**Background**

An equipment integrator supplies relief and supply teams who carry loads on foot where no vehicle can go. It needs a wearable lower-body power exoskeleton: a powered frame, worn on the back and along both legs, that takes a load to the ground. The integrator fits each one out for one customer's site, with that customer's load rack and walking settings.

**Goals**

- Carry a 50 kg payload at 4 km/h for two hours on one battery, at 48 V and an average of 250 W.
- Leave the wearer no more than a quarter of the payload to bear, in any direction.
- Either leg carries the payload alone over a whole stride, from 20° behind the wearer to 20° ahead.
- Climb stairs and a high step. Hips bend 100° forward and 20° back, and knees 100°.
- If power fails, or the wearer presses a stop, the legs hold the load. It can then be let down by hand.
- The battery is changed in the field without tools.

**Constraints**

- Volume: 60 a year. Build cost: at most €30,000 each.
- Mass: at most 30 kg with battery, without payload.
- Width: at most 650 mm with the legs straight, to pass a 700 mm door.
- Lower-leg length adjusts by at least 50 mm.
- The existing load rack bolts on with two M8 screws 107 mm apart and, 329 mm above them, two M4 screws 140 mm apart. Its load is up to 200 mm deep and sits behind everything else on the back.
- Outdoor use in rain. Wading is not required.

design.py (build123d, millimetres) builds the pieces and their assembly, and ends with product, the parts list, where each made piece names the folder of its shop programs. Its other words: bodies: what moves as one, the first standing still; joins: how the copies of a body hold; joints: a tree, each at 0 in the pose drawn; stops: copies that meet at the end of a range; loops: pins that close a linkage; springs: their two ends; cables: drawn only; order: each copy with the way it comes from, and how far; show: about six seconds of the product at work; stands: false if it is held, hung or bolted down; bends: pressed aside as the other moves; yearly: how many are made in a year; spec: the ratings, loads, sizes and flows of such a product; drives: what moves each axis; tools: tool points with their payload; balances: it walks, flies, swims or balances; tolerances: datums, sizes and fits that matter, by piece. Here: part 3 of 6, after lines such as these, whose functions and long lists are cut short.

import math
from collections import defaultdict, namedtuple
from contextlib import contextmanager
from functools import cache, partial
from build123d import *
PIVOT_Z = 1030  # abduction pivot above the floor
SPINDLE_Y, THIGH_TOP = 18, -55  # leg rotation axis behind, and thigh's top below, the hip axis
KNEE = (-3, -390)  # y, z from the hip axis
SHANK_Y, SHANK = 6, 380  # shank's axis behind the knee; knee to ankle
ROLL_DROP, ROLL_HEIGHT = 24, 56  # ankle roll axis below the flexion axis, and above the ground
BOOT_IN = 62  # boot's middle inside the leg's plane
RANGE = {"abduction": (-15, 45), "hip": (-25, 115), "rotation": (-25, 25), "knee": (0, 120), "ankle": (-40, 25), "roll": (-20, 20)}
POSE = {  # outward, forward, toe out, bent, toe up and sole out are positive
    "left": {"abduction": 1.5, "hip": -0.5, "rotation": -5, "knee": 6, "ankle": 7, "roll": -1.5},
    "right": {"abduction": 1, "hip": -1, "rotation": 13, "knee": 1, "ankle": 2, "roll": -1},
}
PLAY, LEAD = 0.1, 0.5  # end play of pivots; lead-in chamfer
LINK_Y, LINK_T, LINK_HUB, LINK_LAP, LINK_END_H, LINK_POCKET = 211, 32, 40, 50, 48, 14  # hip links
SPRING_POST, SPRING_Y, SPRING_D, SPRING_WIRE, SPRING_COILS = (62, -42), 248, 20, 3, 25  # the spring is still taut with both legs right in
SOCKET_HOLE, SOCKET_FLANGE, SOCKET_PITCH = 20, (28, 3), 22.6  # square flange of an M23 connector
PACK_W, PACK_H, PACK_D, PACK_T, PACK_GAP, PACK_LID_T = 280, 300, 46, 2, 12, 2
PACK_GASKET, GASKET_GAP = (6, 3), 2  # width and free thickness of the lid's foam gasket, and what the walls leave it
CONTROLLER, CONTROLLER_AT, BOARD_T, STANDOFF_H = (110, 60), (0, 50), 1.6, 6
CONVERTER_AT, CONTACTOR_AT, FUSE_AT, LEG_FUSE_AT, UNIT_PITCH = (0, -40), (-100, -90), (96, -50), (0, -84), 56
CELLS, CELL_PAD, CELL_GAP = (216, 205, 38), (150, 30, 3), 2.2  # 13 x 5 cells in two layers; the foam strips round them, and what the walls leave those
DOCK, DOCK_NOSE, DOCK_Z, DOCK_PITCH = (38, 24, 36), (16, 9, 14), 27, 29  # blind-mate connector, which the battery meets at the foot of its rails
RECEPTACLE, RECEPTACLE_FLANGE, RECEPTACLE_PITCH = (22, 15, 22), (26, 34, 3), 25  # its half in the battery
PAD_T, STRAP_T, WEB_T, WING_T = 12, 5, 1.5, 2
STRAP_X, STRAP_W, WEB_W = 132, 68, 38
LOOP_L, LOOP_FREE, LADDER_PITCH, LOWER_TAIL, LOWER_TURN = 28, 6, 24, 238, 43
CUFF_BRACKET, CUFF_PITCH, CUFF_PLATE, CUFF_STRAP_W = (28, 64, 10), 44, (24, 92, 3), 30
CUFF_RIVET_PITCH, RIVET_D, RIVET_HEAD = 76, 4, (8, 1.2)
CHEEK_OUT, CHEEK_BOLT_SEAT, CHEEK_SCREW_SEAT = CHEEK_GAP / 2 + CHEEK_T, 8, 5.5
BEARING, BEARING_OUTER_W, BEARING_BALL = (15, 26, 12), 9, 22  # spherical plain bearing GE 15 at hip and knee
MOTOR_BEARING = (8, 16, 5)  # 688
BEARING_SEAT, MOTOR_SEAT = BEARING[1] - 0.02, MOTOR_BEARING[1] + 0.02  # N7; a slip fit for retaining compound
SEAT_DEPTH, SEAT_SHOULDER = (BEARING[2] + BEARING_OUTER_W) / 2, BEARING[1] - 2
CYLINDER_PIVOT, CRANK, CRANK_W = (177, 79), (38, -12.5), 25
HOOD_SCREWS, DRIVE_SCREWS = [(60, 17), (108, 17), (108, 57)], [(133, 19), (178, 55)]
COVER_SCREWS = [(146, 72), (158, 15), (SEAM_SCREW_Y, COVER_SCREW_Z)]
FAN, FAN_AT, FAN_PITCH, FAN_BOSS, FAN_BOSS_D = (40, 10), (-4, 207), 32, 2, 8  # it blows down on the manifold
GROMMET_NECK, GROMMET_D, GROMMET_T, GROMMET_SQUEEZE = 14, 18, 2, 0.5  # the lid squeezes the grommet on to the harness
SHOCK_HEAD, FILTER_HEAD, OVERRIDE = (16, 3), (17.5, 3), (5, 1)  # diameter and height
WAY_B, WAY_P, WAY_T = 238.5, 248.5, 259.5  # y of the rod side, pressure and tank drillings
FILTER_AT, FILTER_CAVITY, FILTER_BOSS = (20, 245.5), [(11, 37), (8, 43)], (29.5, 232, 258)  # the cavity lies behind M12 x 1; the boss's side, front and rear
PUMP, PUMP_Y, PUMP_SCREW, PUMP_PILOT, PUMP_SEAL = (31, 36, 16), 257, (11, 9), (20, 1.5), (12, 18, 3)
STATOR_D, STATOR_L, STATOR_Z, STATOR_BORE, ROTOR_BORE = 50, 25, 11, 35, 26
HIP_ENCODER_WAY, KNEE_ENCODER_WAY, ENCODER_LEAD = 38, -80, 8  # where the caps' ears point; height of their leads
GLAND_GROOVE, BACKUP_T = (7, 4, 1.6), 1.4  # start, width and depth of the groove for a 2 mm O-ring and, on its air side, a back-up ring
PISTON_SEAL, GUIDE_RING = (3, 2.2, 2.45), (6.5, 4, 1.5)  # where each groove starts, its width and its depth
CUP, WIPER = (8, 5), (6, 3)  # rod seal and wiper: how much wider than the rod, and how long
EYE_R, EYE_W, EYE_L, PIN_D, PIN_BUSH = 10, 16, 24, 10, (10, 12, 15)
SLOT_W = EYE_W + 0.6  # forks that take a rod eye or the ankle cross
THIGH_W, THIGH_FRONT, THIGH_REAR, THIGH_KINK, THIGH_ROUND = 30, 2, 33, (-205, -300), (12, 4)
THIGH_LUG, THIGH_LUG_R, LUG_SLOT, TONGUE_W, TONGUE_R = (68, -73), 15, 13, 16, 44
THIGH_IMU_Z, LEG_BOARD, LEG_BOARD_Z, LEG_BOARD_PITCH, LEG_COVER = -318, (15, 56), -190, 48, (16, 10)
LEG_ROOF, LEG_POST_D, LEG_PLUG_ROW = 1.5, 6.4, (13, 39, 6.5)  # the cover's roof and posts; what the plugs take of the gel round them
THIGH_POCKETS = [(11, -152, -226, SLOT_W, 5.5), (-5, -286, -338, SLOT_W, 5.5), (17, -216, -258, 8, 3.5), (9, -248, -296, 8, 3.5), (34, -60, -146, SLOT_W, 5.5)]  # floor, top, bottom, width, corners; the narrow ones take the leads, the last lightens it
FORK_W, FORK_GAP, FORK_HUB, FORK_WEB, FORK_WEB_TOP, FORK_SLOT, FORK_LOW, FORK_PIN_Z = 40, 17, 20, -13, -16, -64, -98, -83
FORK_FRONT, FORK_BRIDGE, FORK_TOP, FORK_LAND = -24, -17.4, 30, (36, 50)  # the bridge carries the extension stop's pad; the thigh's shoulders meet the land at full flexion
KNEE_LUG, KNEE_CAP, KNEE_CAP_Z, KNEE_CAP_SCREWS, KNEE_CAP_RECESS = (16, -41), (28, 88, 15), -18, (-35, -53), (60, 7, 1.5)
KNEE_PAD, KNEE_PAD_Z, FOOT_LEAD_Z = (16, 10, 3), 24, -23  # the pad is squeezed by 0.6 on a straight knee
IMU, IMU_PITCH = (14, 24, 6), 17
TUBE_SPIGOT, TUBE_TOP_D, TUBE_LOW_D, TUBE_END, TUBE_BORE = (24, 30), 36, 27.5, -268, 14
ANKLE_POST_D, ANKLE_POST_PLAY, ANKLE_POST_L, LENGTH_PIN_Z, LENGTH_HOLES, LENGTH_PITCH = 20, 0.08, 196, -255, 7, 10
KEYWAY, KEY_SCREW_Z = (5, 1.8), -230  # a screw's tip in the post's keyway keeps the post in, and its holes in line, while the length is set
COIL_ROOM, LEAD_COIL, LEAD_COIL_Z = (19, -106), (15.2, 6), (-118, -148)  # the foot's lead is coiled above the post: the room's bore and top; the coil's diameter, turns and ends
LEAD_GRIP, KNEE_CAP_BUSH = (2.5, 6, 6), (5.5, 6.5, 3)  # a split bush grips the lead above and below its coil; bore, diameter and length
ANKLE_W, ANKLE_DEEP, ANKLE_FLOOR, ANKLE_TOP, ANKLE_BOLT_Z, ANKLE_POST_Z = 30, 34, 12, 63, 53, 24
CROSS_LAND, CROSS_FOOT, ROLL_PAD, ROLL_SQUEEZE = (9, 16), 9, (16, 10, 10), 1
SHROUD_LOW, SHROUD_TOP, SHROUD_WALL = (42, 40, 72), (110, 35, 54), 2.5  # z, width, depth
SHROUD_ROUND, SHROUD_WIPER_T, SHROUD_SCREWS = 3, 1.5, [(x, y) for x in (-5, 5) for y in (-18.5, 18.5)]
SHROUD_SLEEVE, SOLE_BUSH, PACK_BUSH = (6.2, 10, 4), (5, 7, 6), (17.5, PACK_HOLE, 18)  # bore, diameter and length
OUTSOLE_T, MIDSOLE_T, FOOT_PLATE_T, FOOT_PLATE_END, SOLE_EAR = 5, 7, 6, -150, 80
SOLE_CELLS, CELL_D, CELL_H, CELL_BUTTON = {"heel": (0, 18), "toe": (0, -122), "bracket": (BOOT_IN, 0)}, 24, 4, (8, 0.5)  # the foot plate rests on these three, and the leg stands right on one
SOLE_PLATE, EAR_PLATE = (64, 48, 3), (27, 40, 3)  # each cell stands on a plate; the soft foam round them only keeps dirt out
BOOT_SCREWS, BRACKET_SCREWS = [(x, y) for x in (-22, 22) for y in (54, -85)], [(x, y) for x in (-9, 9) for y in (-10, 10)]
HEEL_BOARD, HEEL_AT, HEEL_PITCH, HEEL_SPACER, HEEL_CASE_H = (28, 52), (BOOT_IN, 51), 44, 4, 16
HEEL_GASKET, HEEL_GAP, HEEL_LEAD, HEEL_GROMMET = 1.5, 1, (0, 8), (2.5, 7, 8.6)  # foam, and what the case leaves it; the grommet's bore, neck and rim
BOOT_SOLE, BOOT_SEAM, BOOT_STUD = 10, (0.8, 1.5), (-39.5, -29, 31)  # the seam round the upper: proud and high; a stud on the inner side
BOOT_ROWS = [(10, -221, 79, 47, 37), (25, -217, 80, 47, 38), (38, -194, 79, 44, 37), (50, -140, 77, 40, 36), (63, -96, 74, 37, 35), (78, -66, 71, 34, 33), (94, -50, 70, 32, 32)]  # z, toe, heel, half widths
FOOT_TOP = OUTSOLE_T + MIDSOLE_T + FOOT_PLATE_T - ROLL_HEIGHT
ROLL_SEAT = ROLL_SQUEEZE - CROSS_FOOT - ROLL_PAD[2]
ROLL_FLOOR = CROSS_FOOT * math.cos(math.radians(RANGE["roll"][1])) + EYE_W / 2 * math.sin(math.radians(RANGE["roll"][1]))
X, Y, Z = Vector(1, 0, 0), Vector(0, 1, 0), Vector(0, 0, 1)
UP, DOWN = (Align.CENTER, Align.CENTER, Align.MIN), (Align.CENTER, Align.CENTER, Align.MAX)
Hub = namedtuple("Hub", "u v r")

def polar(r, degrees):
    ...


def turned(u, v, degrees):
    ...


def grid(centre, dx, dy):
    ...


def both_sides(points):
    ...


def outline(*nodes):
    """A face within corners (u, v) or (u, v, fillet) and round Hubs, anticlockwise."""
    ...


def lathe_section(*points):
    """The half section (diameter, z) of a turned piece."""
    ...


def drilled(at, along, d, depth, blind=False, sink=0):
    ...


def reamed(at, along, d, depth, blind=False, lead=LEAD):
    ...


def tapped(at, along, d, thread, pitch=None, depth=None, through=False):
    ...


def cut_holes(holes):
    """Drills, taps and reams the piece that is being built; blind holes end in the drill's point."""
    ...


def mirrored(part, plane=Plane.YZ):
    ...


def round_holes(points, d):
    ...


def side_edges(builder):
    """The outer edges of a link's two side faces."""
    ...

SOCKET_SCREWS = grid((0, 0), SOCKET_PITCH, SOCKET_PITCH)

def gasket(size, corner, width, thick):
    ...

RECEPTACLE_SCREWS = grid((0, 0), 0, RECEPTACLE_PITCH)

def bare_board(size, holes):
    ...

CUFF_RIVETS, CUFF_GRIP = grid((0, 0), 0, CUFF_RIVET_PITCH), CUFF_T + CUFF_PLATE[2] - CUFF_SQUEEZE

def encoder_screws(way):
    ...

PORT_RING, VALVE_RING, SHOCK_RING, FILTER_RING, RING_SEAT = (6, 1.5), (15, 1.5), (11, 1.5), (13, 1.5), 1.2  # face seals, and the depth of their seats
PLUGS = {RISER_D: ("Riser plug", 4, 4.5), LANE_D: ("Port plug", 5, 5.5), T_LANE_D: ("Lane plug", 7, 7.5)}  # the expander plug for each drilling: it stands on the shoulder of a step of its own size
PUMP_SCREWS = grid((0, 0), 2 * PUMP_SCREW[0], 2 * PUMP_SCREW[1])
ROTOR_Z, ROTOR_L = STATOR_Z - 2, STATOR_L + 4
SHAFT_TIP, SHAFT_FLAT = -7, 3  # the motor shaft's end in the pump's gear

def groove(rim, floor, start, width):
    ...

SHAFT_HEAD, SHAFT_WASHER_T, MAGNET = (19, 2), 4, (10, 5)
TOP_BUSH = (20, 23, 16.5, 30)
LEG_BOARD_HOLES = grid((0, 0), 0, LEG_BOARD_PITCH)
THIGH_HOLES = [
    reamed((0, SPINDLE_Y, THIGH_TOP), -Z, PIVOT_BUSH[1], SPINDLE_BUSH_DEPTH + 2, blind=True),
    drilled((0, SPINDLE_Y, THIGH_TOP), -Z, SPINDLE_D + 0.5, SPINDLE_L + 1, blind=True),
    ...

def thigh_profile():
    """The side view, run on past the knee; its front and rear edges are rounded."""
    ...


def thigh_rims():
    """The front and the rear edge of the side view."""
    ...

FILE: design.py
@cache
def make_thigh():
    with BuildPart() as thigh:
        with BuildSketch(Plane.YZ):
            add(thigh_profile())
        extrude(amount=THIGH_W / 2, both=True)
        for rim, radius in zip(thigh_rims(), THIGH_ROUND):
            fillet([e for e in side_edges(thigh) if rim.distance_to((e.center().Y, e.center().Z)) < 0.01], radius)
        with BuildSketch(Plane.YZ):  # round end at the knee and bevelled corner at the lug
            with Locations(KNEE):
                Rectangle(2 * THIGH_W, 2 * THIGH_W, align=(Align.CENTER, Align.MAX))
                Circle(THIGH_W / 2 + 0.01, mode=Mode.SUBTRACT)
            add(outline((THIGH_LUG[0] + 5, THIGH_TOP + 1), (THIGH_LUG[0] + THIGH_LUG_R + 1, THIGH_TOP - 10), (THIGH_LUG[0] + THIGH_LUG_R + 1, THIGH_TOP + 1)))
        extrude(amount=THIGH_W, both=True, mode=Mode.SUBTRACT)
        with Locations(*[Location((s * (TONGUE_W + THIGH_W) / 2, *KNEE), (0, 90, 0)) for s in (1, -1)]):  # the tongue that goes into the knee fork
            Cylinder(TONGUE_R, THIGH_W, mode=Mode.SUBTRACT)
        with Locations((0, THIGH_LUG[0] - LUG_SLOT, THIGH_LUG[1])):  # fork for the cylinder's eye
            Box(SLOT_W, 40, 80, align=(Align.CENTER, Align.MIN, Align.CENTER), mode=Mode.SUBTRACT)
        for floor, top, bottom, width, corner in THIGH_POCKETS:
            with BuildSketch(Plane.XZ.offset(-floor)):
                with Locations((0, (top + bottom) / 2)):
                    RectangleRounded(width, top - bottom, corner)
            extrude(amount=-40, mode=Mode.SUBTRACT)
        cut_holes(THIGH_HOLES)
    return thigh.part


@cache
def make_leg_board():
    return bare_board(LEG_BOARD, LEG_BOARD_HOLES)


@cache
def make_leg_cover():
    """A roof on two posts, which shields the gel over the leg board's plugs."""
    width, height = LEG_COVER
    with BuildPart() as cover:
        with BuildSketch(Plane.XY.offset(height)):
            RectangleRounded(width, LEG_BOARD_PITCH, 2)
        extrude(amount=-LEG_ROOF)
        with Locations(*LEG_BOARD_HOLES):
            Cylinder(LEG_POST_D / 2, height, align=UP)
        cut_holes([drilled((x, y, 0), Z, 3.4, height) for x, y in LEG_BOARD_HOLES])
    return cover.part


@cache
def make_leg_board_potting():
    """Once the leads are plugged, gel fills the pocket up to the roof and seals board, plugs and leads. It peels out for a repair."""
    _, top, bottom, width, corner = THIGH_POCKETS[0]
    with BuildPart() as gel:
        with BuildSketch(Plane.XY.offset(-HEEL_SPACER)):
            with Locations((0, (top + bottom) / 2 - LEG_BOARD_Z)):
                RectangleRounded(width, top - bottom, corner)
            round_holes(LEG_BOARD_HOLES, LEG_POST_D)
        extrude(amount=HEEL_SPACER + BOARD_T + LEG_COVER[1] - LEG_ROOF)
        Box(*LEG_BOARD, BOARD_T, align=UP, mode=Mode.SUBTRACT)
        Box(*LEG_PLUG_ROW, align=UP, mode=Mode.SUBTRACT)
    return gel.part


# ================================================================ Shank: y back and z up from the knee
FORK_HOLES = [
    reamed((FORK_W / 2, *KNEE_LUG), -X, PIN_D, FORK_W),
    *[tapped((s * FORK_W / 2, y, z), -s * X, 3, (FORK_W - FORK_GAP) / 2, through=True) for s in (1, -1) for y, z in encoder_screws(KNEE_ENCODER_WAY)],
    *[tapped((0, FORK_FRONT, z), Y, 4, FORK_WEB - FORK_FRONT, through=True) for z in KNEE_CAP_SCREWS],
    drilled((0, FORK_FRONT, FOOT_LEAD_Z), Y, LEAD_GRIP[1], FORK_WEB - FORK_FRONT),  # the foot's lead passes the web here
    reamed((0, SHANK_Y, FORK_LOW), Z, TUBE_SPIGOT[0], TUBE_SPIGOT[1] + 2, blind=True),
    drilled((FORK_W / 2, SHANK_Y, FORK_PIN_Z), -X, 6, FORK_W),
]


@cache
def make_knee_fork():
    front, rear, seat = SHANK_Y - TUBE_TOP_D / 2 - 1, SHANK_Y + TUBE_TOP_D / 2 + 1, FORK_W / 2 - SEAT_DEPTH
    near, far = (turned(THIGH_W / 2, along, -RANGE["knee"][1]) for along in FORK_LAND)
    with BuildPart() as fork:
        with BuildSketch(Plane.YZ):
            add(outline(Hub(0, 0, FORK_HUB), (FORK_WEB - 1, FORK_TOP, 6), (FORK_FRONT, FORK_TOP, 3), (FORK_FRONT, -68, 20), (front, FORK_LOW), (rear, FORK_LOW), (rear - 1, -62, 30), (*far, 3), (*near, 9)))
        extrude(amount=FORK_W / 2, both=True)
        chamfer(side_edges(fork), 2)
        for floor, low in ((FORK_WEB, FORK_SLOT), (FORK_BRIDGE, FORK_WEB_TOP)):  # slot for the tongue and the rod eye; a web and, above it, the bridge are left in front
            with BuildSketch(Plane.XZ.offset(-floor)):
                with Locations((0, low)):
                    RectangleRounded(FORK_GAP, 110, 6.5, align=(Align.CENTER, Align.MIN))
            extrude(amount=-60, mode=Mode.SUBTRACT)
        for s in (1, -1):
            bore = lathe_section((0, 0), (SEAT_SHOULDER, 0), (SEAT_SHOULDER, seat), (BEARING_SEAT, seat), (BEARING_SEAT, FORK_W / 2 - LEAD), (BEARING[1] + 2 * LEAD, FORK_W / 2), (0, FORK_W / 2))
            revolve(Rot(0, 90 * s, 0) * bore, Axis.X, mode=Mode.SUBTRACT)
        cut_holes(FORK_HOLES)
    return fork.part


IMU_POCKET, KNEE_CAP_ROUND, KNEE_CAP_SINK, SHANK_IMU_Z = 7, 5, 4.5, -1
KNEE_CAP_SIDE = (KNEE_CAP[2] - KNEE_CAP_ROUND) / 2  # middle of its flat sides
KNEE_CAP_HOLES = [*[drilled((0, z, 0), Z, 4.5, KNEE_CAP[2] - KNEE_CAP_SINK) for z in KNEE_CAP_SCREWS], *[tapped((0, SHANK_IMU_Z + k * IMU_PITCH / 2, IMU_POCKET), Z, 3, 5) for k in (1, -1)]]
KNEE_CAP_LEADS = [drilled((s * (KNEE_CAP[0] / 2 - KNEE_CAP_RECESS[2]), FOOT_LEAD_Z + 2, KNEE_CAP_SIDE), -s * X, KNEE_CAP_BUSH[1], 3.5) for s in (1, -1)]


@cache
def make_knee_cap():
    top, low = SHANK_IMU_Z + IMU[1] / 2 + 1.5, FOOT_LEAD_Z - 5
    with BuildPart() as cap:
        with BuildSketch():
            with Locations((0, KNEE_CAP_Z)):
                RectangleRounded(*KNEE_CAP[:2], 8)
        extrude(amount=KNEE_CAP[2])
        fillet(cap.edges().group_by(Axis.Z)[-1], KNEE_CAP_ROUND)
        with BuildSketch():  # pocket for the inertial sensor and the leads
            with Locations((0, (top + low) / 2)):
                RectangleRounded(IMU[0] + 5, top - low, 3.5)
        extrude(amount=IMU_POCKET, mode=Mode.SUBTRACT)
        for s in (1, -1):  # an oval recess in each side
            with BuildSketch(Plane.YZ.offset(s * KNEE_CAP[0] / 2)):
                with Locations((KNEE_CAP_Z, KNEE_CAP_SIDE)):
                    SlotOverall(*KNEE_CAP_RECESS[:2])
            extrude(amount=-s * KNEE_CAP_RECESS[2], mode=Mode.SUBTRACT)
        with Locations(*[(0, z, KNEE_CAP[2]) for z in KNEE_CAP_SCREWS]):
            Cylinder(4, KNEE_CAP_SINK, align=DOWN, mode=Mode.SUBTRACT)
        cut_holes(KNEE_CAP_HOLES + KNEE_CAP_LEADS)
    return cap.part


@cache
def make_knee_stop_pad():
    with BuildPart() as pad:
        with BuildSketch():
            RectangleRounded(*KNEE_PAD[:2], 1)
        extrude(amount=KNEE_PAD[2])
    return pad.part


TUBE_TOP = FORK_LOW + TUBE_SPIGOT[1]
TUBE_HOLES = [
    reamed((0, 0, TUBE_END), Z, ANKLE_POST_D, 114, blind=True),
    drilled((0, 0, TUBE_TOP), -Z, TUBE_BORE, TUBE_TOP - COIL_ROOM[1], blind=True),
    drilled((0, 0, TUBE_END), Z, COIL_ROOM[0], COIL_ROOM[1] - TUBE_END, blind=True),
    drilled((TUBE_SPIGOT[0] / 2 + 0.1, 0, FORK_PIN_Z), -X, 6, TUBE_SPIGOT[0] + 0.2),
    drilled((0, TUBE_LOW_D / 2, LENGTH_PIN_Z), -Y, 6.2, TUBE_LOW_D),
    tapped((TUBE_LOW_D / 2, 0, KEY_SCREW_Z), -X, 4, (TUBE_LOW_D - ANKLE_POST_D) / 2 + 0.4, through=True),
]


@cache
def make_shank_tube():
    tight = TUBE_SPIGOT[0] + 0.03
    with BuildPart() as tube:
        revolve(lathe_section((0, TUBE_END), (TUBE_LOW_D - 2, TUBE_END), (TUBE_LOW_D, TUBE_END + 1), (TUBE_LOW_D, TUBE_END + 40), (TUBE_TOP_D, FORK_LOW - 22), (TUBE_TOP_D, FORK_LOW), (tight, FORK_LOW), (tight, TUBE_TOP - 1), (tight - 1, TUBE_TOP), (0, TUBE_TOP)), Axis.Z)
        cut_holes(TUBE_HOLES)
    return tube.part


# ================================================================ Ankle: from its flexion axis
ANKLE_POST_HOLES = [
    drilled((0, ANKLE_POST_D / 2, ANKLE_BOLT_Z), -Y, 6.2, ANKLE_POST_D),
    *[drilled((0, ANKLE_POST_D / 2, SHANK + LENGTH_PIN_Z + k * LENGTH_PITCH), -Y, 6.2, ANKLE_POST_D) for k in range(LENGTH_HOLES)],
]
KEYWAY_ENDS = (SHANK + KEY_SCREW_Z, SHANK + KEY_SCREW_Z + (LENGTH_HOLES - 1) * LENGTH_PITCH)


@cache
def make_ankle_post():
    d, low, top = ANKLE_POST_D - ANKLE_POST_PLAY, ANKLE_POST_Z, ANKLE_POST_Z + ANKLE_POST_L
    with BuildPart() as post:
        revolve(Rot(0, 0, 180) * lathe_section((TUBE_BORE, low), (d - 1, low), (d, low + 0.5), (d, top - 0.5), (d - 1, top), (TUBE_BORE, top)), Axis.Z)
        with BuildSketch(Plane.YZ.offset(d / 2)):
            SlotCenterPoint((0, sum(KEYWAY_ENDS) / 2), (0, KEYWAY_ENDS[1]), KEYWAY[0])
        extrude(amount=-KEYWAY[1], mode=Mode.SUBTRACT)
        cut_holes(ANKLE_POST_HOLES)
    return post.part


ANKLE_WALL = (ANKLE_DEEP - ANKLE_POST_D) / 2
ANKLE_FORK_HOLES = [
    reamed((ANKLE_W / 2, 0, 0), -X, PIN_D, ANKLE_W),
    reamed((0, 0, ANKLE_TOP), -Z, ANKLE_POST_D, ANKLE_TOP - ANKLE_POST_Z + 1, blind=True),
    drilled((0, -ANKLE_DEEP / 2, ANKLE_BOLT_Z), Y, 6.2, ANKLE_WALL + 1),
    tapped((0, ANKLE_DEEP / 2, ANKLE_BOLT_Z), -Y, 6, ANKLE_WALL + 1, through=True),
    drilled((0, ANKLE_DEEP / 2, ANKLE_POST_Z - 5), -Y, LEAD_GRIP[1], ANKLE_DEEP / 2, blind=True),  # the foot cable leaves here
]


@cache
def make_ankle_fork():
    half = ANKLE_DEEP / 2
    with BuildPart() as fork:
        with BuildSketch(Plane.YZ):
            add(outline(Hub(0, 0, 13), (half, ANKLE_FLOOR, 10), (half, ANKLE_TOP), (-half, ANKLE_TOP), (-half, ANKLE_FLOOR, 10)))
        extrude(amount=ANKLE_W / 2, both=True)
        chamfer(side_edges(fork), 2)
        with Locations((0, 0, ANKLE_FLOOR)):
            Box(SLOT_W, 2 * ANKLE_DEEP, 40, align=DOWN, mode=Mode.SUBTRACT)
        cut_holes(ANKLE_FORK_HOLES)
    return fork.part


CROSS_HOLES = [reamed((EYE_W / 2, 0, 0), -X, PIN_BUSH[1], EYE_W), reamed((0, EYE_W / 2, -ROLL_DROP), -Y, PIN_BUSH[1], EYE_W, lead=0.3)]


@cache
def make_ankle_cross():
    """The flat lands of its two horns stop flexion on the fork's floor; its bottom edges stop roll on the bracket's."""
    half, low = EYE_W / 2, -ROLL_DROP - CROSS_FOOT
    rear, front = ([turned(s * y, ANKLE_FLOOR, limit) for y in CROSS_LAND] for limit, s in zip(RANGE["ankle"], (1, -1)))
    with BuildPart() as cross:
        with BuildSketch(Plane.YZ):
            add(outline((-half, low), (half, low), (half, -9, 7), *rear[::-1], Hub(0, 0, EYE_R), *front, (-half, -9, 7)))
        extrude(amount=half, both=True)
        cut_holes(CROSS_HOLES)
    return cross.part


BRACKET_HOLES = [reamed((0, ANKLE_W / 2, 0), -Y, PIN_D, ANKLE_W), *[tapped((x, y, FOOT_TOP), Z, 5, 12) for x, y in BRACKET_SCREWS]]


@cache
def make_heel_bracket():
    with BuildPart() as bracket:
        with BuildSketch(Plane.XZ):
            add(outline((-14, FOOT_TOP), (14, FOOT_TOP), (14, -ROLL_FLOOR, 10), Hub(0, 0, EYE_R + 1), (-14, -ROLL_FLOOR, 10)))
        extrude(amount=ANKLE_W / 2, both=True)
        with Locations((0, 0, -ROLL_FLOOR)):
            Box(40, SLOT_W, 40, align=UP, mode=Mode.SUBTRACT)
        with BuildSketch(Plane.XY.offset(ROLL_SEAT)):  # pocket for the roll spring
            RectangleRounded(ROLL_PAD[0] + 4, ROLL_PAD[1] + 3, 3.5)
        extrude(amount=ROLL_PAD[2], mode=Mode.SUBTRACT)
        cut_holes(BRACKET_HOLES)
    return bracket.part


@cache
def make_roll_spring():
    with BuildPart() as pad:
        with BuildSketch():
            RectangleRounded(*ROLL_PAD[:2], 1)
        extrude(amount=ROLL_PAD[2])
    return pad.part


@cache
def make_ankle_shroud():
    with BuildPart() as shroud:
        for wall, mode in ((0, Mode.ADD), (SHROUD_WALL, Mode.SUBTRACT)):
            for (z, width, deep), drop in ((SHROUD_LOW, 0), (SHROUD_TOP, wall)):
                with BuildSketch(Plane.XY.offset(z - drop)):
                    RectangleRounded(width - 2 * wall, deep - 2 * wall, 15 - wall)
            loft(mode=mode)
            if not wall:
                fillet(shroud.edges().group_by(Axis.Z)[-1], SHROUD_ROUND)
        with Locations(*[(x, y, SHROUD_TOP[0]) for x, y in SHROUD_SCREWS]):  # bosses for the wiper's screws
            Cylinder(2.5, 7.5, align=DOWN)
        cut_holes([drilled((x, y, SHROUD_TOP[0]), -Z, 1.7, 7.5) for x, y in SHROUD_SCREWS])
        with BuildSketch(Plane.XZ.offset(ANKLE_DEEP / 2)):  # boss for the ankle bolt
            with Locations((0, ANKLE_BOLT_Z)):
                Circle(8.5)
        extrude(amount=17)
        cut_holes([drilled((0, 0, SHROUD_TOP[0]), -Z, ANKLE_POST_D + 0.6, 4), drilled((0, -ANKLE_DEEP / 2, ANKLE_BOLT_Z), -Y, SHROUD_SLEEVE[1] + 0.1, 4), drilled((0, -ANKLE_DEEP / 2 - 4, ANKLE_BOLT_Z), -Y, 12, 20)])
    return shroud.part


@cache
def make_shroud_wiper():
    """It closes the shroud's top round the post."""
    with BuildPart() as wiper:
        with BuildSketch():
            RectangleRounded(*[side - 2 * SHROUD_ROUND for side in SHROUD_TOP[1:]], 15 - SHROUD_ROUND)
            round_holes([(0, 0)], ANKLE_POST_D + 0.2)
            round_holes(SHROUD_SCREWS, 2.4)
        extrude(amount=SHROUD_WIPER_T)
    return wiper.part


# ================================================================ Foot, drawn as the left one from the boot's middle; the soft layers are turned over for the right
HEEL_SCREWS, SOLE_LEAD = grid(HEEL_AT, 0, HEEL_PITCH), (HEEL_AT[0], HEEL_AT[1] - 10)
SOLE_GROOVES = [(SOLE_CELLS["toe"], SOLE_CELLS["heel"]), (SOLE_CELLS["heel"], SOLE_LEAD), (SOLE_CELLS["bracket"], SOLE_LEAD)]  # for the load cells' leads
CELL_PLATES = {"heel": ("Sole plate", SOLE_PLATE), "toe": ("Sole plate", SOLE_PLATE), "bracket": ("Ear plate", EAR_PLATE)}
FOOT_BOLTS = [(BOOT_IN + x, y) for x, y in BRACKET_SCREWS]
FOOT_PLATE_HOLES = [
    *[tapped((x, y, FOOT_PLATE_T), -Z, 3, FOOT_PLATE_T, through=True) for x, y in HEEL_SCREWS],
    *[drilled((x, y, 0), Z, 5.5, FOOT_PLATE_T, sink=11.2) for x, y in FOOT_BOLTS],
]


def sole_outline(ear=True):
    outer = [(40, -26, 8), (SOLE_EAR, -26, 8), (SOLE_EAR, 82, 8)] if ear else [(39, -40, 150)]
    return outline(*outer, Hub(0, 43, 39), (-39, -40, 150), (-54, -145, 110), Hub(-4, -191, 34), (54, -138, 110))


def sole_part(keep, gap=0):
    """The sole's outline behind, or in front of, the ball of the foot."""
    return sole_outline().split(Plane((0, FOOT_PLATE_END - gap, 0), z_dir=Y), keep)


@cache
def make_outsole():
    with BuildPart() as sole:
        with BuildSketch():
            add(sole_outline())
            round_holes(BOOT_SCREWS, 12)  # a key reaches the boot's screws here
        extrude(amount=OUTSOLE_T)
    return sole.part


@cache
def make_midsole():
    with BuildPart() as sole:
        with BuildSketch():
            add(sole_outline())
            for cell, (_, size) in CELL_PLATES.items():
                with Locations(SOLE_CELLS[cell]):
                    RectangleRounded(size[0] + 2, size[1] + 2, 9, mode=Mode.SUBTRACT)
            round_holes(BOOT_SCREWS, 12)
            round_holes([SOLE_LEAD], 10)
            for a, b in SOLE_GROOVES:
                SlotCenterPoint((Vector(a) + Vector(b)) / 2, b, 5, mode=Mode.SUBTRACT)
        extrude(amount=MIDSOLE_T)
    return sole.part


def cell_plate(size):
    with BuildPart() as plate:
        with BuildSketch():
            RectangleRounded(*size[:2], 8)
        extrude(amount=size[2])
    return plate.part


@cache
def make_sole_plate():
    return cell_plate(SOLE_PLATE)


@cache
def make_ear_plate():
    return cell_plate(EAR_PLATE)


@cache
def make_foot_plate_left():
    with BuildPart() as plate:
        with BuildSketch():
            add(sole_part(Keep.TOP))
            round_holes(BOOT_SCREWS, 5.5)
            round_holes([SOLE_LEAD], SOLE_BUSH[1])
        extrude(amount=FOOT_PLATE_T)
        cut_holes(FOOT_PLATE_HOLES)
    return plate.part


@cache
def make_foot_plate_right():
    return mirrored(make_foot_plate_left())


@cache
def make_toe_filler():
    with BuildPart() as toe:
        extrude(sole_part(Keep.BOTTOM, 1), FOOT_PLATE_T)
    return toe.part


HEEL_BOARD_HOLES, HEEL_CASE = grid((0, 0), 0, HEEL_PITCH), [side + 5 for side in HEEL_BOARD]


@cache
def make_heel_board():
    return bare_board(HEEL_BOARD, HEEL_BOARD_HOLES)


@cache
def make_heel_case():
    seat = HEEL_SPACER + BOARD_T
    with BuildPart() as case:
        with BuildSketch(Plane.XY.offset(HEEL_GAP)):
            RectangleRounded(*HEEL_CASE, 3)
        extrude(amount=HEEL_CASE_H - HEEL_GAP)
        chamfer(case.edges().group_by(Axis.Z)[-1], 1.5)
        Box(HEEL_BOARD[0] + 1, HEEL_BOARD[1] + 1, HEEL_CASE_H - GROMMET_T, align=UP, mode=Mode.SUBTRACT)
        with Locations(*[(x, y, seat) for x, y in HEEL_BOARD_HOLES]):
            Cylinder(3.5, HEEL_CASE_H - seat - GROMMET_T, align=UP)
        cut_holes([*[drilled((x, y, seat), Z, 3.4, HEEL_CASE_H) for x, y in HEEL_BOARD_HOLES], drilled((*HEEL_LEAD, HEEL_CASE_H), -Z, HEEL_GROMMET[1], GROMMET_T)])
    return case.part


@cache
def make_heel_gasket():
    return gasket(HEEL_CASE, 3, 3.5, HEEL_GASKET)


# ================================================================ Bought parts, modelled to their sizes
def hexagon(across, low, high):
    extrude(Face(Wire.make_polygon([(*polar(across / math.sqrt(3), 60 * k), low) for k in range(6)])), high - low, dir=Z)


def rounds(*rows):
    """Adds cylinders (diameter, from z, to z) to the piece that is being built."""
    for d, low, high in rows:
        with Locations((0, 0, low)):
            Cylinder(d / 2, high - low, align=UP)


def key_socket(across, top, deep):
    extrude(Face(Wire.make_polygon([(*polar(across / math.sqrt(3), 60 * k), top) for k in range(6)])), deep, dir=-Z, mode=Mode.SUBTRACT)


@cache
def make_screw(standard, d, length):
    """Screws seat at z = 0; countersunk and set screws lie flush with it."""
    tip = [(0, -length), (0.78 * d, -length), (d, 0.12 * d - length)]
    with BuildPart() as screw:
        if standard == "ISO4762":
            head = {3: 5.5, 4: 7, 5: 8.5, 6: 10}[d]
            revolve(lathe_section(*tip, (d, 0), (head, 0), (head, 0.9 * d), (0.9 * head, d), (0, d)), Axis.Z)
            key_socket({3: 2.5, 4: 3, 5: 4, 6: 5}[d], d, 0.55 * d)
        elif standard == "ISO7380":
            head, tall = {3: 5.7, 4: 7.6, 5: 9.5, 6: 10.5}[d], 0.55 * d
            revolve(lathe_section(*tip, (d, 0), (head, 0), (head, 0.15 * tall), (0.8 * head, 0.65 * tall), (0.5 * head, tall), (0, tall)), Axis.Z)
            key_socket({3: 2, 4: 2.5, 5: 3, 6: 4}[d], tall, 0.35 * d)
        elif standard == "ISO10642":
            revolve(lathe_section(*tip, (d, -0.62 * d), (2.235 * d, 0), (0, 0)), Axis.Z)
            key_socket({4: 2.5, 5: 3, 6: 4, 8: 5}[d], 0, 0.4 * d)
        elif standard == "ISO4026":
            revolve(lathe_section(*tip, (d, 0), (0, 0)), Axis.Z)
            key_socket(d / 2, 0, 0.4 * d)
        else:
            revolve(lathe_section((0, -length), (0.2 * d, -length), (d, 0.8 * d - length), (d, 0), (1.9 * d, 0), (1.9 * d, 0.45 * d), (1.25 * d, 0.83 * d), (0, 0.83 * d)), Axis.Z)
    return screw.part


@cache
def make_sleeve(bore, d, length, low=0):
    with BuildPart() as sleeve:
        revolve(lathe_section((bore, low), (d, low), (d, low + length), (bore, low + length)), Axis.Z)
    return sleeve.part


@cache
def make_dowel(d, length):
    with BuildPart() as pin:
        Cylinder(d / 2, length, align=UP)
        chamfer(pin.edges().filter_by(GeomType.CIRCLE), d / 10)
    return pin.part


@cache
def make_spring_pin(length, d=6, wall=1.2):
    """It runs down from z = 0, and its slot faces -y."""
    with BuildPart() as pin:
        revolve(lathe_section((d - 2 * wall, 0), (d - wall, 0), (d, -wall), (d, wall - length), (d - wall, -length), (d - 2 * wall, -length)), Axis.Z)
        Box(0.12 * d, d, length, align=(Align.CENTER, Align.MAX, Align.MAX), mode=Mode.SUBTRACT)
    return pin.part


@cache
def make_nut(d, across, tall):
    with BuildPart() as nut:
        hexagon(across, 0, tall)
        Cylinder(d / 2, tall, align=UP, mode=Mode.SUBTRACT)
    return nut.part


@cache
def make_clinch_nut():
    with BuildPart() as nut:
        revolve(lathe_section((5, -0.9), (6.4, -0.9), (6.4, 0), (8.7, 0), (8.7, 2), (5, 2)), Axis.Z)
    return nut.part


@cache
def make_magnet():
    with BuildPart() as magnet:
        rounds((MAGNET[0], 0, MAGNET[1]))
        chamfer(magnet.edges().filter_by(GeomType.CIRCLE), 0.15)
    return magnet.part


@cache
def make_load_cell():
    with BuildPart() as cell:
        rounds((CELL_D, 0, CELL_H - CELL_BUTTON[1]), (CELL_BUTTON[0], 0, CELL_H))
    return cell.part


@cache
def make_ball_bearing_ring(outer):
    bore, d, width = MOTOR_BEARING
    race = bore + 0.325 * (d - bore)
    return make_sleeve(race + 0.1, d, width) if outer else make_sleeve(bore, race, width)


@cache
def make_plain_bearing_ring(outer):
    bore, d, width = BEARING
    with BuildPart() as ring:
        if outer:
            Cylinder(d / 2, BEARING_OUTER_W)
            Sphere((BEARING_BALL + 0.1) / 2, mode=Mode.SUBTRACT)
        else:
            Cylinder(d / 2, width)
            Sphere(BEARING_BALL / 2, mode=Mode.INTERSECT)
            Cylinder(bore / 2, width, mode=Mode.SUBTRACT)
    return ring.part


@cache
def make_flanged_bush():
    bore, d, length, flange = TOP_BUSH
    with BuildPart() as bush:
        revolve(lathe_section((bore, 1.5 - length), (d - 0.5, 1.5 - length), (d, 2.1 - length), (d, 0), (flange, 0), (flange, 1.5), (bore, 1.5)), Axis.Z)
    return bush.part


@cache
def make_grommet(bore, neck, rim):
    """The wall's outer face lies at z = 0."""
    t = GROMMET_T
    with BuildPart() as grommet:
        revolve(lathe_section((bore, -2 * t), (rim, -2 * t), (rim, -t), (neck, -t), (neck, 0), (rim, 0), (rim - t, t), (bore, t)), Axis.Z)
    return grommet.part


@cache
def make_pack_corner():
    with BuildPart() as corner:
        Cylinder(2 * PACK_T, PACK_D - GASKET_GAP, arc_size=90, align=None)
    return corner.part


@cache
def make_o_ring(bore, cord):
    with BuildPart() as ring:
        Torus((bore + cord) / 2, cord / 2)
    return ring.part


@cache
def make_rod_seal(bore):
    """Its free lips stand 0.5 into the rod and the gland."""
    d, tall = bore + CUP[0], CUP[1]
    with BuildPart() as seal:
        revolve(lathe_section((bore + 0.5, 0), (d - 0.5, 0), (d + 1, 0.8 * tall), (d - 1, tall), (d - 2.4, tall), ((bore + d) / 2, 0.55 * tall), (bore + 2.4, tall), (bore + 1, tall), (bore - 1, 0.8 * tall)), Axis.Z)
    return seal.part


@cache
def make_lip_seal(bore, d, tall):
    """A wiper or a shaft seal. Its free lip, at the top, stands 0.3 into the shaft."""
    with BuildPart() as seal:
        revolve(lathe_section((bore + 1.5, 0), (d, 0), (d, tall), (d - 2, tall), (bore + 2.4, 0.4 * tall), (bore + 1.2, tall), (bore - 0.6, tall)), Axis.Z)
    return seal.part


@cache
def make_piston_seal(bore):
    """Free, its crown stands 0.4 into the barrel."""
    floor, wide = bore - 2 * PISTON_SEAL[2], PISTON_SEAL[1] - 0.2
    with BuildPart() as seal:
        revolve(lathe_section((floor, 0), (bore - 0.6, 0), (bore + 0.8, 0.35 * wide), (bore + 0.8, 0.65 * wide), (bore - 0.6, wide), (floor, wide)), Axis.Z)
    return seal.part


@cache
def make_guide_ring(bore):
    with BuildPart() as ring:
        add(make_sleeve(bore - 2 * GUIDE_RING[2], bore - 0.06, GUIDE_RING[1] - 0.2))
        Box(1, bore, 2 * GUIDE_RING[1], align=(Align.CENTER, Align.MAX, Align.CENTER), mode=Mode.SUBTRACT)
    return ring.part


@cache
def make_circlip(groove, free, gap):
    """From its groove's diameter to that of its free edge; the free edge is off centre."""
    with BuildPart() as clip:
        with BuildSketch():
            with Locations((0, 0.4 * (free > groove))):
                Circle(max(groove, free) / 2)
            with Locations((0, -0.4 * (free < groove))):
                Circle(min(groove, free) / 2, mode=Mode.SUBTRACT)
            Rectangle(gap, max(groove, free), align=(Align.CENTER, Align.MAX), mode=Mode.SUBTRACT)
        extrude(amount=1)
    return clip.part


@cache
def make_hex_standoff():
    with BuildPart() as post:
        hexagon(8, 0, PACK_D - PACK_T)
        Cylinder(2.5, PACK_D, align=UP, mode=Mode.SUBTRACT)
    return post.part


ANCHOR_REACH = SPRING_Y - LINK_Y - LINK_T / 2


@cache
def make_spring_anchor():
    with BuildPart() as anchor:
        hexagon(12, 0, 6)
        rounds((6, -9, 0), (11, 6, ANCHOR_REACH - 2), (8, ANCHOR_REACH - 2, ANCHOR_REACH + 2), (11, ANCHOR_REACH + 2, ANCHOR_REACH + 5))
    return anchor.part


SPRING_SPAN = sum(Vector(SPRING_POST).rotate(Axis.Z, pose["abduction"]).X for pose in POSE.values())  # between the anchors


@cache
def make_abduction_spring():
    mean = (SPRING_D - SPRING_WIRE) / 2
    eye = SPRING_SPAN / 2 + 4 - mean + SPRING_WIRE / 2
    with BuildPart() as spring:
        coil = eye - mean + 1
        with Locations(*[Location((x, 0, 0), (0, 90, 0)) for x in (-coil + 2 * coil * k / SPRING_COILS for k in range(SPRING_COILS + 1))]):  # the coils
            Cylinder(SPRING_D / 2, SPRING_WIRE)
        Cylinder(mean, 2 * coil, rotation=(0, 90, 0))
        Cylinder(mean - SPRING_WIRE / 2, 2 * coil - SPRING_WIRE, rotation=(0, 90, 0), mode=Mode.SUBTRACT)
        with Locations(*both_sides([(eye, 0, 0)])):
            Torus(mean, SPRING_WIRE / 2)
    return spring.part


SOCKET_THREAD, SOCKET_REAR, PLUG_END = (23, 6, 14), 12, 40


@cache
def make_socket():
    side, thick = SOCKET_FLANGE
    with BuildPart() as socket:
        with BuildSketch():
            RectangleRounded(side, side, 2.5)
            round_holes(SOCKET_SCREWS, 3.2)
        extrude(amount=thick)
        rounds((SOCKET_HOLE - 0.2, -SOCKET_REAR, 0), (21, thick, SOCKET_THREAD[1]), SOCKET_THREAD)
    return socket.part


@cache
def make_plug():
    d, start, end = SOCKET_THREAD
    with BuildPart() as plug:
        revolve(lathe_section((d, start), (29, start), (30, start + 1), (30, 20), (28, 22), (21, 22), (21, 32), (15, PLUG_END), (0, PLUG_END), (0, end), (d, end)), Axis.Z)
    return plug.part


DOCK_SCREWS = grid((0, 0), DOCK_PITCH, 0)


@cache
def make_battery_dock():
    with BuildPart() as dock:
        with BuildSketch():
            RectangleRounded(*DOCK[:2], 3)
        extrude(amount=DOCK[2])
        with BuildSketch(Plane((0, DOCK[1] / 2, DOCK_Z), x_dir=X, z_dir=Y)):
            RectangleRounded(*DOCK_NOSE[:2], 3)
        extrude(amount=DOCK_NOSE[2])
        chamfer(dock.edges().group_by(Axis.Y)[-1], 1.5)
        rounds((SOCKET_HOLE - 0.2, -SOCKET_REAR, 0))
        cut_holes([drilled((x, y, 0), Z, 3, 8) for x, y in DOCK_SCREWS])
    return dock.part


@cache
def make_battery_receptacle():
    with BuildPart() as receptacle:
        with BuildSketch():
            RectangleRounded(*RECEPTACLE_FLANGE[:2], 3)
            round_holes(RECEPTACLE_SCREWS, 3.2)
        extrude(amount=RECEPTACLE_FLANGE[2])
        with BuildSketch():
            RectangleRounded(*RECEPTACLE[:2], 3)
        extrude(amount=-RECEPTACLE[2])
        with BuildSketch(Plane.XY.offset(RECEPTACLE_FLANGE[2])):
            RectangleRounded(DOCK_NOSE[0] + PLAY, DOCK_NOSE[1] + PLAY, 3)
        extrude(amount=3 - DOCK_NOSE[2], mode=Mode.SUBTRACT)
    return receptacle.part


@cache
def make_box_unit(width, length, height):
    """A potted unit with two feet, UNIT_PITCH apart along y."""
    with BuildPart() as unit:
        with BuildSketch():
            RectangleRounded(width, UNIT_PITCH + 10, 3)
            round_holes(grid((0, 0), 0, UNIT_PITCH), 3.4)
        extrude(amount=3)
        Box(width, length, height, align=UP)
        fillet(unit.edges().group_by(Axis.Z)[-1], 2)
    return unit.part


PANEL_NUT_T = 2.5


@cache
def make_panel_switch(head, rise):
    """A 16 mm panel switch: the collar seats at z = 0, its contacts lie behind."""
    with BuildPart() as switch:
        rounds((15, -28, -9.5), (16, -9.5, 0), (20, 0, 3), (13, 3, rise / 2), (head, rise / 2, rise))
        fillet(switch.edges().group_by(Axis.Z)[-1], rise / 5)
    return switch.part


@cache
def make_thumb_screw():
    with BuildPart() as screw:
        rounds((5, -16, 0), (10, 0, 7.5), (20, 7.5, 11.5))
    return screw.part


@cache
def make_cell_block():
    with BuildPart() as cells:
        Box(*CELLS, align=UP)
    return cells.part

@cache
def make_ladder_lock():
    with BuildPart() as lock:
        with BuildSketch():
            with Locations((0, -LADDER_PITCH / 2, 0)):
                RectangleRounded(WEB_W + 9, LADDER_PITCH + 10, 3)
                Rectangle(WEB_W + 1, LADDER_PITCH + 10, mode=Mode.SUBTRACT)
                Rectangle(WEB_W + 1, 6)
        extrude(amount=4, both=True)
        with Locations(*[Location((0, y, 0), (0, 90, 0)) for y in (0, -LADDER_PITCH)]):
            Cylinder(STRAP_T / 2, WEB_W + 2)
    return lock.part


@cache
def make_buckle_half(width, bar, plug):
    """Half of a side-release buckle: its mouth at x = 0, its strap bar at x = bar."""
    with BuildPart() as half:
        with BuildSketch():
            RectangleRounded(bar + 7, width + 10, 4, align=(Align.MIN, Align.CENTER))
            with Locations((bar, 0)):
                Rectangle(15, width + 1, mode=Mode.SUBTRACT)
            if not plug:  # bays where fingers reach the prongs
                with GridLocations(0, width + 20, 1, 2):
                    with Locations((bar * 0.42, 0)):
                        Circle(9, mode=Mode.SUBTRACT)
        extrude(amount=3.8, both=True)
        with BuildSketch(Plane.XZ):
            with Locations((bar + 1.5, 0)):
                SlotCenterToCenter(3, STRAP_T)
        extrude(amount=width / 2 + 1, both=True)
        with Locations((0, 0, 0)):
            Box(bar * 0.6, width - 4 - 0.4 * plug, 4.8 - 0.4 * plug, align=(Align.MAX if plug else Align.MIN, Align.CENTER, Align.CENTER), mode=Mode.ADD if plug else Mode.SUBTRACT)
    return half.part


@cache
def make_cam_buckle():
    with BuildPart() as frame:
        with BuildSketch():
            RectangleRounded(40, CUFF_STRAP_W + 12, 5)
        extrude(amount=9)
        Box(40, CUFF_STRAP_W + 1, WEB_T, align=UP, mode=Mode.SUBTRACT)
        with Locations((-5, 0, 5)):
            Box(23, CUFF_STRAP_W + 3, 4, align=UP, mode=Mode.SUBTRACT)
    return frame.part


@cache
def make_cam_lever():
    with BuildPart() as lever:
        with Locations((-5, 0, 5)):
            Box(22, CUFF_STRAP_W + 3, 7, align=UP)
        fillet(lever.edges().group_by(Axis.Z)[-1], 2)
        with BuildSketch(Plane.XY.offset(9)):  # the wire loop that lifts it
            with Locations((18, 0)):
                RectangleRounded(34, CUFF_STRAP_W + 6, 3)
                Rectangle(30, CUFF_STRAP_W + 2, mode=Mode.SUBTRACT)
        extrude(amount=2)
    return lever.part


@cache
def make_rivet_half(cap):
    """The cap's pin is crimped into the hollow stem."""
    (head, tall), pin = RIVET_HEAD, (RIVET_D - 1, 3)
    with BuildPart() as half:
        if cap:
            revolve(lathe_section((0, -pin[1]), (pin[0], -pin[1]), (pin[0], 0), (head, 0), (head - 2, tall), (0, tall)), Axis.Z)
        else:
            revolve(lathe_section((0, -tall), (head - 2, -tall), (head, 0), (RIVET_D, 0), (RIVET_D, CUFF_GRIP), (pin[0], CUFF_GRIP), (pin[0], 2), (0, 2)), Axis.Z)
    return half.part


@cache
def make_backup_ring(seat):
    """It opens at its scarf cut to go into the groove."""
    with BuildPart() as ring:
        add(make_sleeve(seat - 2 * GLAND_GROOVE[2], seat, BACKUP_T))
        with Locations(Location((0, -seat / 2, BACKUP_T / 2), (0, 30, 0))):
            Box(4 * BACKUP_T, seat / 2, 0.2, mode=Mode.SUBTRACT)
    return ring.part


@cache
def make_stator():
    with BuildPart() as stator:
        revolve(lathe_section((STATOR_BORE, 0), (STATOR_D, 0), (STATOR_D, STATOR_L), (STATOR_BORE, STATOR_L)), Axis.Z)
        with Locations((0, 0, STATOR_L / 2)):
            with PolarLocations(STATOR_BORE / 2, 18):
                Box(2.4, 1.2, STATOR_L, mode=Mode.SUBTRACT)
        for z, way in ((0, -1), (STATOR_L, 1)):  # end windings
            revolve(lathe_section(*[(d, z + way * h) for d, h in ((STATOR_BORE + 2.6, 0), (STATOR_D - 3.2, 0), (STATOR_D - 3.2, 2.8), (STATOR_D - 5.6, 4), (STATOR_BORE + 5, 4), (STATOR_BORE + 2.6, 2.8))]), Axis.Z)
        revolve(lathe_section(*[(d, STATOR_L + h) for d, h in ((STATOR_BORE + 1, 4), (STATOR_D - 4, 4), (STATOR_D - 4, 5.2), (STATOR_BORE + 1, 5.2))]), Axis.Z, 180)  # Hall sensor board
    return stator.part


@cache
def make_rotor():
    with BuildPart() as rotor:
        add(make_sleeve(ROTOR_BORE, STATOR_BORE - 1.2, ROTOR_L))
        with Locations((0, 0, ROTOR_L / 2)):
            with PolarLocations(STATOR_BORE / 2 - 0.6, 20):
                Box(4, 0.5, ROTOR_L, mode=Mode.SUBTRACT)
    return rotor.part


PUMP_SEAL_Z, PUMP_GEAR = -PUMP_PILOT[1] - 0.1 - PUMP_SEAL[2], (14, -12, -6)  # from the pump's top
PUMP_PORTS = [(0, WAY_T), FILTER_AT]


@cache
def make_pump_body(s):
    """Its outlet lies in the valve block at one side, which the sense of rotation decides."""
    top, (d, low, high), block = (0, 0, PUMP[2]), PUMP_GEAR, FILTER_AT[0] + 6.5 - PUMP[0] / 2
    with BuildPart() as pump:
        with BuildSketch():
            with Locations((s * block / 2, 0)):
                RectangleRounded(PUMP[0] + block, PUMP[1], 3)
            round_holes(PUMP_SCREWS, 4.5)
        extrude(amount=PUMP[2])
        with Locations((0, 0, PUMP[2] + (low + high) / 2)):
            Cylinder(d / 2 + 0.05, high - low + 0.1, mode=Mode.SUBTRACT)
        cut_holes([drilled(top, -Z, PUMP_PILOT[0], PUMP_PILOT[1] + 0.1), drilled(top, -Z, PUMP_SEAL[1], -PUMP_SEAL_Z), drilled(top, -Z, PUMP_SEAL[0] + 0.1, -high)])
        for x, y in PUMP_PORTS:
            cut_holes([drilled((s * x, y - PUMP_Y, 0), Z, size, depth) for size, depth in ((5, 3), (PORT_RING[0] + 2 * PORT_RING[1], RING_SEAT))])
    return pump.part


@cache
def make_pump_gear():
    """The motor's shaft ends in a blind socket in its hub, on which the shaft seal runs."""
    with BuildPart() as gear:
        rounds(PUMP_GEAR, (PUMP_SEAL[0], PUMP_GEAR[2], -PUMP_PILOT[1] - 0.1))
        with BuildSketch():
            Circle(MOTOR_BEARING[0] / 2 + 0.02)
            with Locations((SHAFT_FLAT + 0.02, 0)):
                Rectangle(4, 8, align=(Align.MIN, Align.CENTER), mode=Mode.SUBTRACT)
        extrude(amount=SHAFT_TIP - 0.5, mode=Mode.SUBTRACT)
    return gear.part


VALVE_LANDS, SHOCK_LAND = [(10, -40, -34, 8), (11, -29, -25.4, 7), (12, -18.6, -14.5, 8)], (8, -20.4, -17.5, 6.5)  # bore, both ends, and the neck behind
FILTER_LAND = (8, -42.5, -38.5, 7.5)
VALVE_THREAD, SHOCK_THREAD, FILTER_THREAD, COIL = (14, -7.5), (10, -8), (12, -8), (21, 21)
ELEMENT = (4.5, 9.5, -35, -9)  # the filter's pleats: bore, diameter and both ends


def cartridge(lands, thread):
    """Adds a valve's stem. Each land has a groove for a 1 mm O-ring; oil passes round the necks between them."""
    points = [(0, lands[0][1])]
    for (bore, low, high, neck), following in zip(lands, [*[land[1] for land in lands[1:]], thread[1]]):
        points += [(bore - 0.1, low), *groove(bore - 0.1, bore - 1.6, (low + high - 1.4) / 2, 1.4), (bore - 0.1, high), (neck, high), (neck, following)]
    revolve(lathe_section(*points, thread, (thread[0], 0), (0, 0)), Axis.Z)


@cache
def make_cartridge_valve():
    """Its hexagon stands beyond the coils, where a socket reaches it."""
    with BuildPart() as valve:
        cartridge(VALVE_LANDS, VALVE_THREAD)
        rounds((COIL[0], 0, COIL[1]))
        hexagon(13, COIL[1], COIL[1] + 5)
        rounds((OVERRIDE[0], COIL[1] + 5, COIL[1] + 5 + OVERRIDE[1]))
    return valve.part


@cache
def make_shock_valve():
    with BuildPart() as valve:
        cartridge([SHOCK_LAND], SHOCK_THREAD)
        rounds((SHOCK_HEAD[0], 0, SHOCK_HEAD[1]))
        chamfer(valve.edges().group_by(Axis.Z)[-1], 1)
        key_socket(5, SHOCK_HEAD[1], 4)
    return valve.part


@cache
def make_filter():
    """Oil enters its nose and leaves through the pleats, so the dirt comes out with it."""
    bore, d, low, high = ELEMENT
    with BuildPart() as element:
        cartridge([FILTER_LAND], FILTER_THREAD)
        rounds((d, low, high), (FILTER_HEAD[0], 0, FILTER_HEAD[1]))
        key_socket(6, FILTER_HEAD[1], 4)
        cut_holes([drilled((0, 0, FILTER_LAND[1]), Z, bore, high - FILTER_LAND[1])])
    return element.part


PORT_STUDS, PORT_HEXAGONS = {5: 4, 8: 5.5}, {5: 8, 8: 11}
FITTING_END, ELBOW_REACH, ELBOW_RISE = 16, {5: 15, 8: 18}, 7.5


@cache
def make_port_plug(drilling):
    _, d, length = PLUGS[drilling]
    with BuildPart() as plug:
        rounds((d, -length, 0))
    return plug.part


@cache
def make_blanking_plug():
    with BuildPart() as plug:
        rounds((6, -2, 0), (9, 0, 1))
    return plug.part


@cache
def make_port_part(stud, d, tall, bore=0):
    """What screws into an oil port: its stud, its hexagon and a round body."""
    with BuildPart() as part:
        rounds((stud, -PORT_STUDS[stud], 0), (d, 0, tall))
        hexagon(PORT_HEXAGONS[stud], 0, 4)
        if bore:
            Cylinder(bore / 2, 3 * tall, mode=Mode.SUBTRACT)
    return part.part


@cache
def make_hose_elbow(stud, bore, nipple=0):
    top = 2 * ELBOW_RISE - 3
    with BuildPart() as elbow:
        rounds((stud, -PORT_STUDS[stud], 0), (PORT_HEXAGONS[stud] + 1, 0, top))
        hexagon(PORT_HEXAGONS[stud], top, top + 3)
        if nipple:
            rounds((4, top + 3, top + 3 + nipple))
        with Locations(Location((0, 0, ELBOW_RISE), (0, 90, 0))):
            Cylinder(bore / 2 + 2, ELBOW_REACH[stud], align=UP)
            Cylinder(bore / 2, ELBOW_REACH[stud], align=UP, mode=Mode.SUBTRACT)
        Cylinder(bore / 2 - 0.1, 2 * ELBOW_RISE, mode=Mode.SUBTRACT)
    return elbow.part


LOAD_PIN_HEAD, LOAD_PIN_FLAG = (14, 5), 2


@cache
def make_load_pin():
    """Its head seats at z = 0. The flag, along x, is screwed down, and keeps its measuring axis along the cylinder."""
    reach = math.dist(CYLINDER_PIVOT, COVER_SCREWS[-1])
    with BuildPart() as pin:
        revolve(lathe_section((0, -2 * CHEEK_OUT), (PIN_D - 1, -2 * CHEEK_OUT), (PIN_D - 0.03, 1 - 2 * CHEEK_OUT), (PIN_D - 0.03, 0), (LOAD_PIN_HEAD[0], 0), LOAD_PIN_HEAD, (0, LOAD_PIN_HEAD[1])), Axis.Z)
        with BuildSketch():
            add(outline(Hub(0, 0, 6), Hub(reach, 0, 4.2)))
            round_holes([(reach, 0)], 4.3)
        extrude(amount=LOAD_PIN_FLAG)
    return pin.part


FAN_BORE, FAN_HUB, FAN_STRUT = 37.4, 21, 2


@cache
def make_fan_frame():
    with BuildPart() as frame:
        with BuildSketch():
            RectangleRounded(FAN[0], FAN[0], 3.4)
            Circle(FAN_BORE / 2, mode=Mode.SUBTRACT)
            round_holes(grid((0, 0), FAN_PITCH, FAN_PITCH), 3.5)
        extrude(amount=FAN[1])
        with BuildSketch():
            Circle(FAN_HUB / 2)
            with PolarLocations(FAN_BORE / 4 + 0.5, 3):
                Rectangle(FAN_BORE / 2, 3)
        extrude(amount=FAN_STRUT)
    return frame.part


@cache
def make_fan_rotor():
    with BuildPart() as rotor:
        rounds((FAN_HUB, FAN_STRUT, FAN[1] - 0.5))
        with Locations((0, 0, (FAN_STRUT + FAN[1]) / 2)):
            with PolarLocations((FAN_BORE + FAN_HUB) / 4 - 1, 7):
                Box((FAN_BORE - FAN_HUB) / 2, 7, 0.8, rotation=(50, 0, 0))
    return rotor.part


DRIVE, DRIVE_PLUGS = (55, 46, 15), (31, 9, 18)
DRIVE_AT = tuple(sum(p) / 2 for p in zip(*DRIVE_SCREWS))


@cache
def make_servo_drive():
    with BuildPart() as drive:
        Box(*DRIVE[:2], 3, align=UP)
        Box(DRIVE[0] - 18, DRIVE[1], DRIVE[2], align=UP)
        with Locations((0, (DRIVE[1] + DRIVE_PLUGS[1]) / 2)):  # its plugs for supply, motor and CAN
            Box(*DRIVE_PLUGS, align=UP)
        cut_holes([drilled((x, y, 0), Z, 3.4, 3) for x, y in grid((0, 0), *(b - a for a, b in zip(*DRIVE_SCREWS)))])
    return drive.part


@cache
def make_inertial_sensor():
    with BuildPart() as sensor:
        with BuildSketch():
            RectangleRounded(*IMU[:2], 3)
            round_holes(grid((0, 0), 0, IMU_PITCH), 3.4)
        extrude(amount=2)
        Box(IMU[0], 10, IMU[2], align=UP)
    return sensor.part


DETENT_GRIP = TUBE_LOW_D + 0.5


@cache
def make_detent_pin():
    tip = -DETENT_GRIP - 7
    with BuildPart() as pin:
        revolve(lathe_section((0, tip), (4.2, tip), (6, tip + 0.9), (6, 0), (10, 0), (10, 2), (0, 2)), Axis.Z)
        with Locations((0, 2.3, -DETENT_GRIP - 1.25)):  # the sprung ball
            Sphere(1.25)
        with Locations((0, 0, 2)):
            Box(3.5, 5, 8, align=UP)
        with Locations(Location((0, 0, 19), (90, 0, 0))):  # the ring by which it is pulled
            Torus(11.75, 0.75)
    return pin.part


def boot_section(z, toe, heel, fore, rear, wall=0):
    widths = [(0.03, 0.45 * fore), (0.14, 0.8 * fore), (0.32, fore), (0.6, (fore + 3 * rear) / 4), (0.84, rear), (0.96, 0.62 * rear)]
    toe, heel = toe + wall, heel - wall
    side = [(w - wall * w / fore, toe + part * (heel - toe)) for part, w in widths]
    points = [(0, toe), *side, (0, heel), *[(-x, y) for x, y in side[::-1]]]
    return Face(Wire([Edge.make_spline([Vector(x - 3 * (y / 200) ** 2, y, z) for x, y in points], periodic=True)]))


@cache
def make_boot_left():
    with BuildPart() as boot:
        loft([boot_section(*row) for row in BOOT_ROWS])
        extrude(boot_section(*BOOT_ROWS[1], wall=-BOOT_SEAM[0]), BOOT_SEAM[1], dir=-Z)
        with Locations(Plane(BOOT_STUD, z_dir=-X)):
            Cone(5.5, 4, 4.5, align=UP)
        loft([boot_section(z - 4 * (BOOT_SOLE < z < BOOT_ROWS[-1][0]) + 0.5, *rest, wall=4) for z, *rest in BOOT_ROWS], mode=Mode.SUBTRACT)
        extrude(sole_outline(ear=False), BOOT_SOLE)
        for (z0, y0, *_), (z1, y1, *_) in zip(BOOT_ROWS[3:], BOOT_ROWS[4:]):  # laces over the instep
            with Locations(*[Location((-1, y0 + (y1 - y0) * part + 3, z0 + (z1 - z0) * part + 1), (0, 90, 0)) for part in (0.2, 0.7)]):
                Cylinder(2.2, 30)
        cut_holes([drilled((x, y, 0), Z, 5, 8) for x, y in BOOT_SCREWS])
    return boot.part


@cache
def make_boot_right():
    return mirrored(make_boot_left())


# ================================================================ Where each copy sits, and the order of assembly
places, bodies, joins, open_steps = defaultdict(list), defaultdict(list), [], [[]]
joints, stops, loops, drives, bends, springs = [], [], [], [], [], []
SCREW_NAMES = {"ISO4762": "Cap screw M", "ISO7380": "Button screw M", "ISO10642": "Countersunk screw M", "ISO4026": "Set screw M", "TAPPING": "Tapping screw "}
screw_kinds = {}
FLIP = Rot(0, 180, 0)


def facing(origin, z_dir, x_dir=None):
    return Plane(origin, x_dir=x_dir, z_dir=z_dir).location


def upright(y, side=1):
    """For flat pieces of the back frame: their y is the height above the pivot, and their z points forward (backward when turned round)."""
    return facing((0, y, PIVOT_Z), -side * Y, side * X)


def spot(frame, *at):
    return [round(v, 3) for v in (frame * Pos(*at)).position]


def heading(frame, way):
    return [round(v, 6) for v in ((frame * Pos(Vector(way))).position - frame.position).normalized()]


def place(name, body, at, **held):
    """Places a copy, and lists its joins: press=copy, glue=copy and so on."""
    # Bought bushes, spring pins and expander plugs are oversize as sold or as set, and are drawn at the size of their holes
    places[name].append(at)
    copy = f"{name}-{len(places[name])}"
    bodies[body].append(copy)
    joins.extend([copy, other, how] for how, others in held.items() for other in ([others] if isinstance(others, str) else others))
    return copy


def step(copies, frame, way, travel):
    open_steps[-1].append({"put": copies, "from": heading(frame, way), "travel": travel})
    return copies


def fit(name, body, at, way=Z, travel=70, **held):
    """Places a copy that comes in along one of its own axes."""
    return step([place(name, body, at, **held)], at, way, travel)[0]


def fit_all(name, body, frames, way=Z, travel=70, **held):
    return step([place(name, body, at, **held) for at in frames], frames[0], way, travel)


def thread_in(name, body, at, how="threaded", **held):
    open_steps[-1].append({"put": [place(name, body, at, **held)], "in_place": how})
    return open_steps[-1][-1]["put"][0]


def on(frame, points, z=0):
    return [frame * Pos(p[0], p[1], z) for p in points]


def screws(standard, d, length, body, frames, bright=False):
    name = f"{SCREW_NAMES[standard]}{d}x{length}{' bright' * bright}"
    screw_kinds[name] = {"bought": f"{standard} {'M' * (standard != 'TAPPING')}{d}x{length}", **({"finish": "zinc steel"} if bright else {})}
    return fit_all(name, body, frames, travel=length + 10)


@contextmanager
def aside(name, frame, way, travel):
    """What is fitted within is built on the bench first, and then comes in as one."""
    open_steps.append([])
    yield
    group = {"group": name, "steps": open_steps.pop()}
    open_steps[-1].append(group)
    step(["@" + name], frame, way, travel)


def joint_bearing(housing, body, turning, at, way=Z):
    step([place("Joint bearing outer ring", body, at, press=housing), place("Joint bearing inner ring", turning, at)], at, way, 60)


def motor_bearing(shaft, body, turning, at, way):
    """It is pressed on to its k5 journal by the inner ring; gives the outer ring."""
    return step([place("Motor bearing outer ring", body, at), place("Motor bearing inner ring", turning, at, press=shaft)], at, way, 30)[0]


def pinned(name, body, at, grip):
    """A headed pin that goes in along z, and its circlip."""
    pin = fit(name, body, at, -Z, grip + 15)
    fit("Pin circlip", body, at * Pos(0, 0, grip + PLAY + 0.05), Y, 20, snap=pin)
    return pin
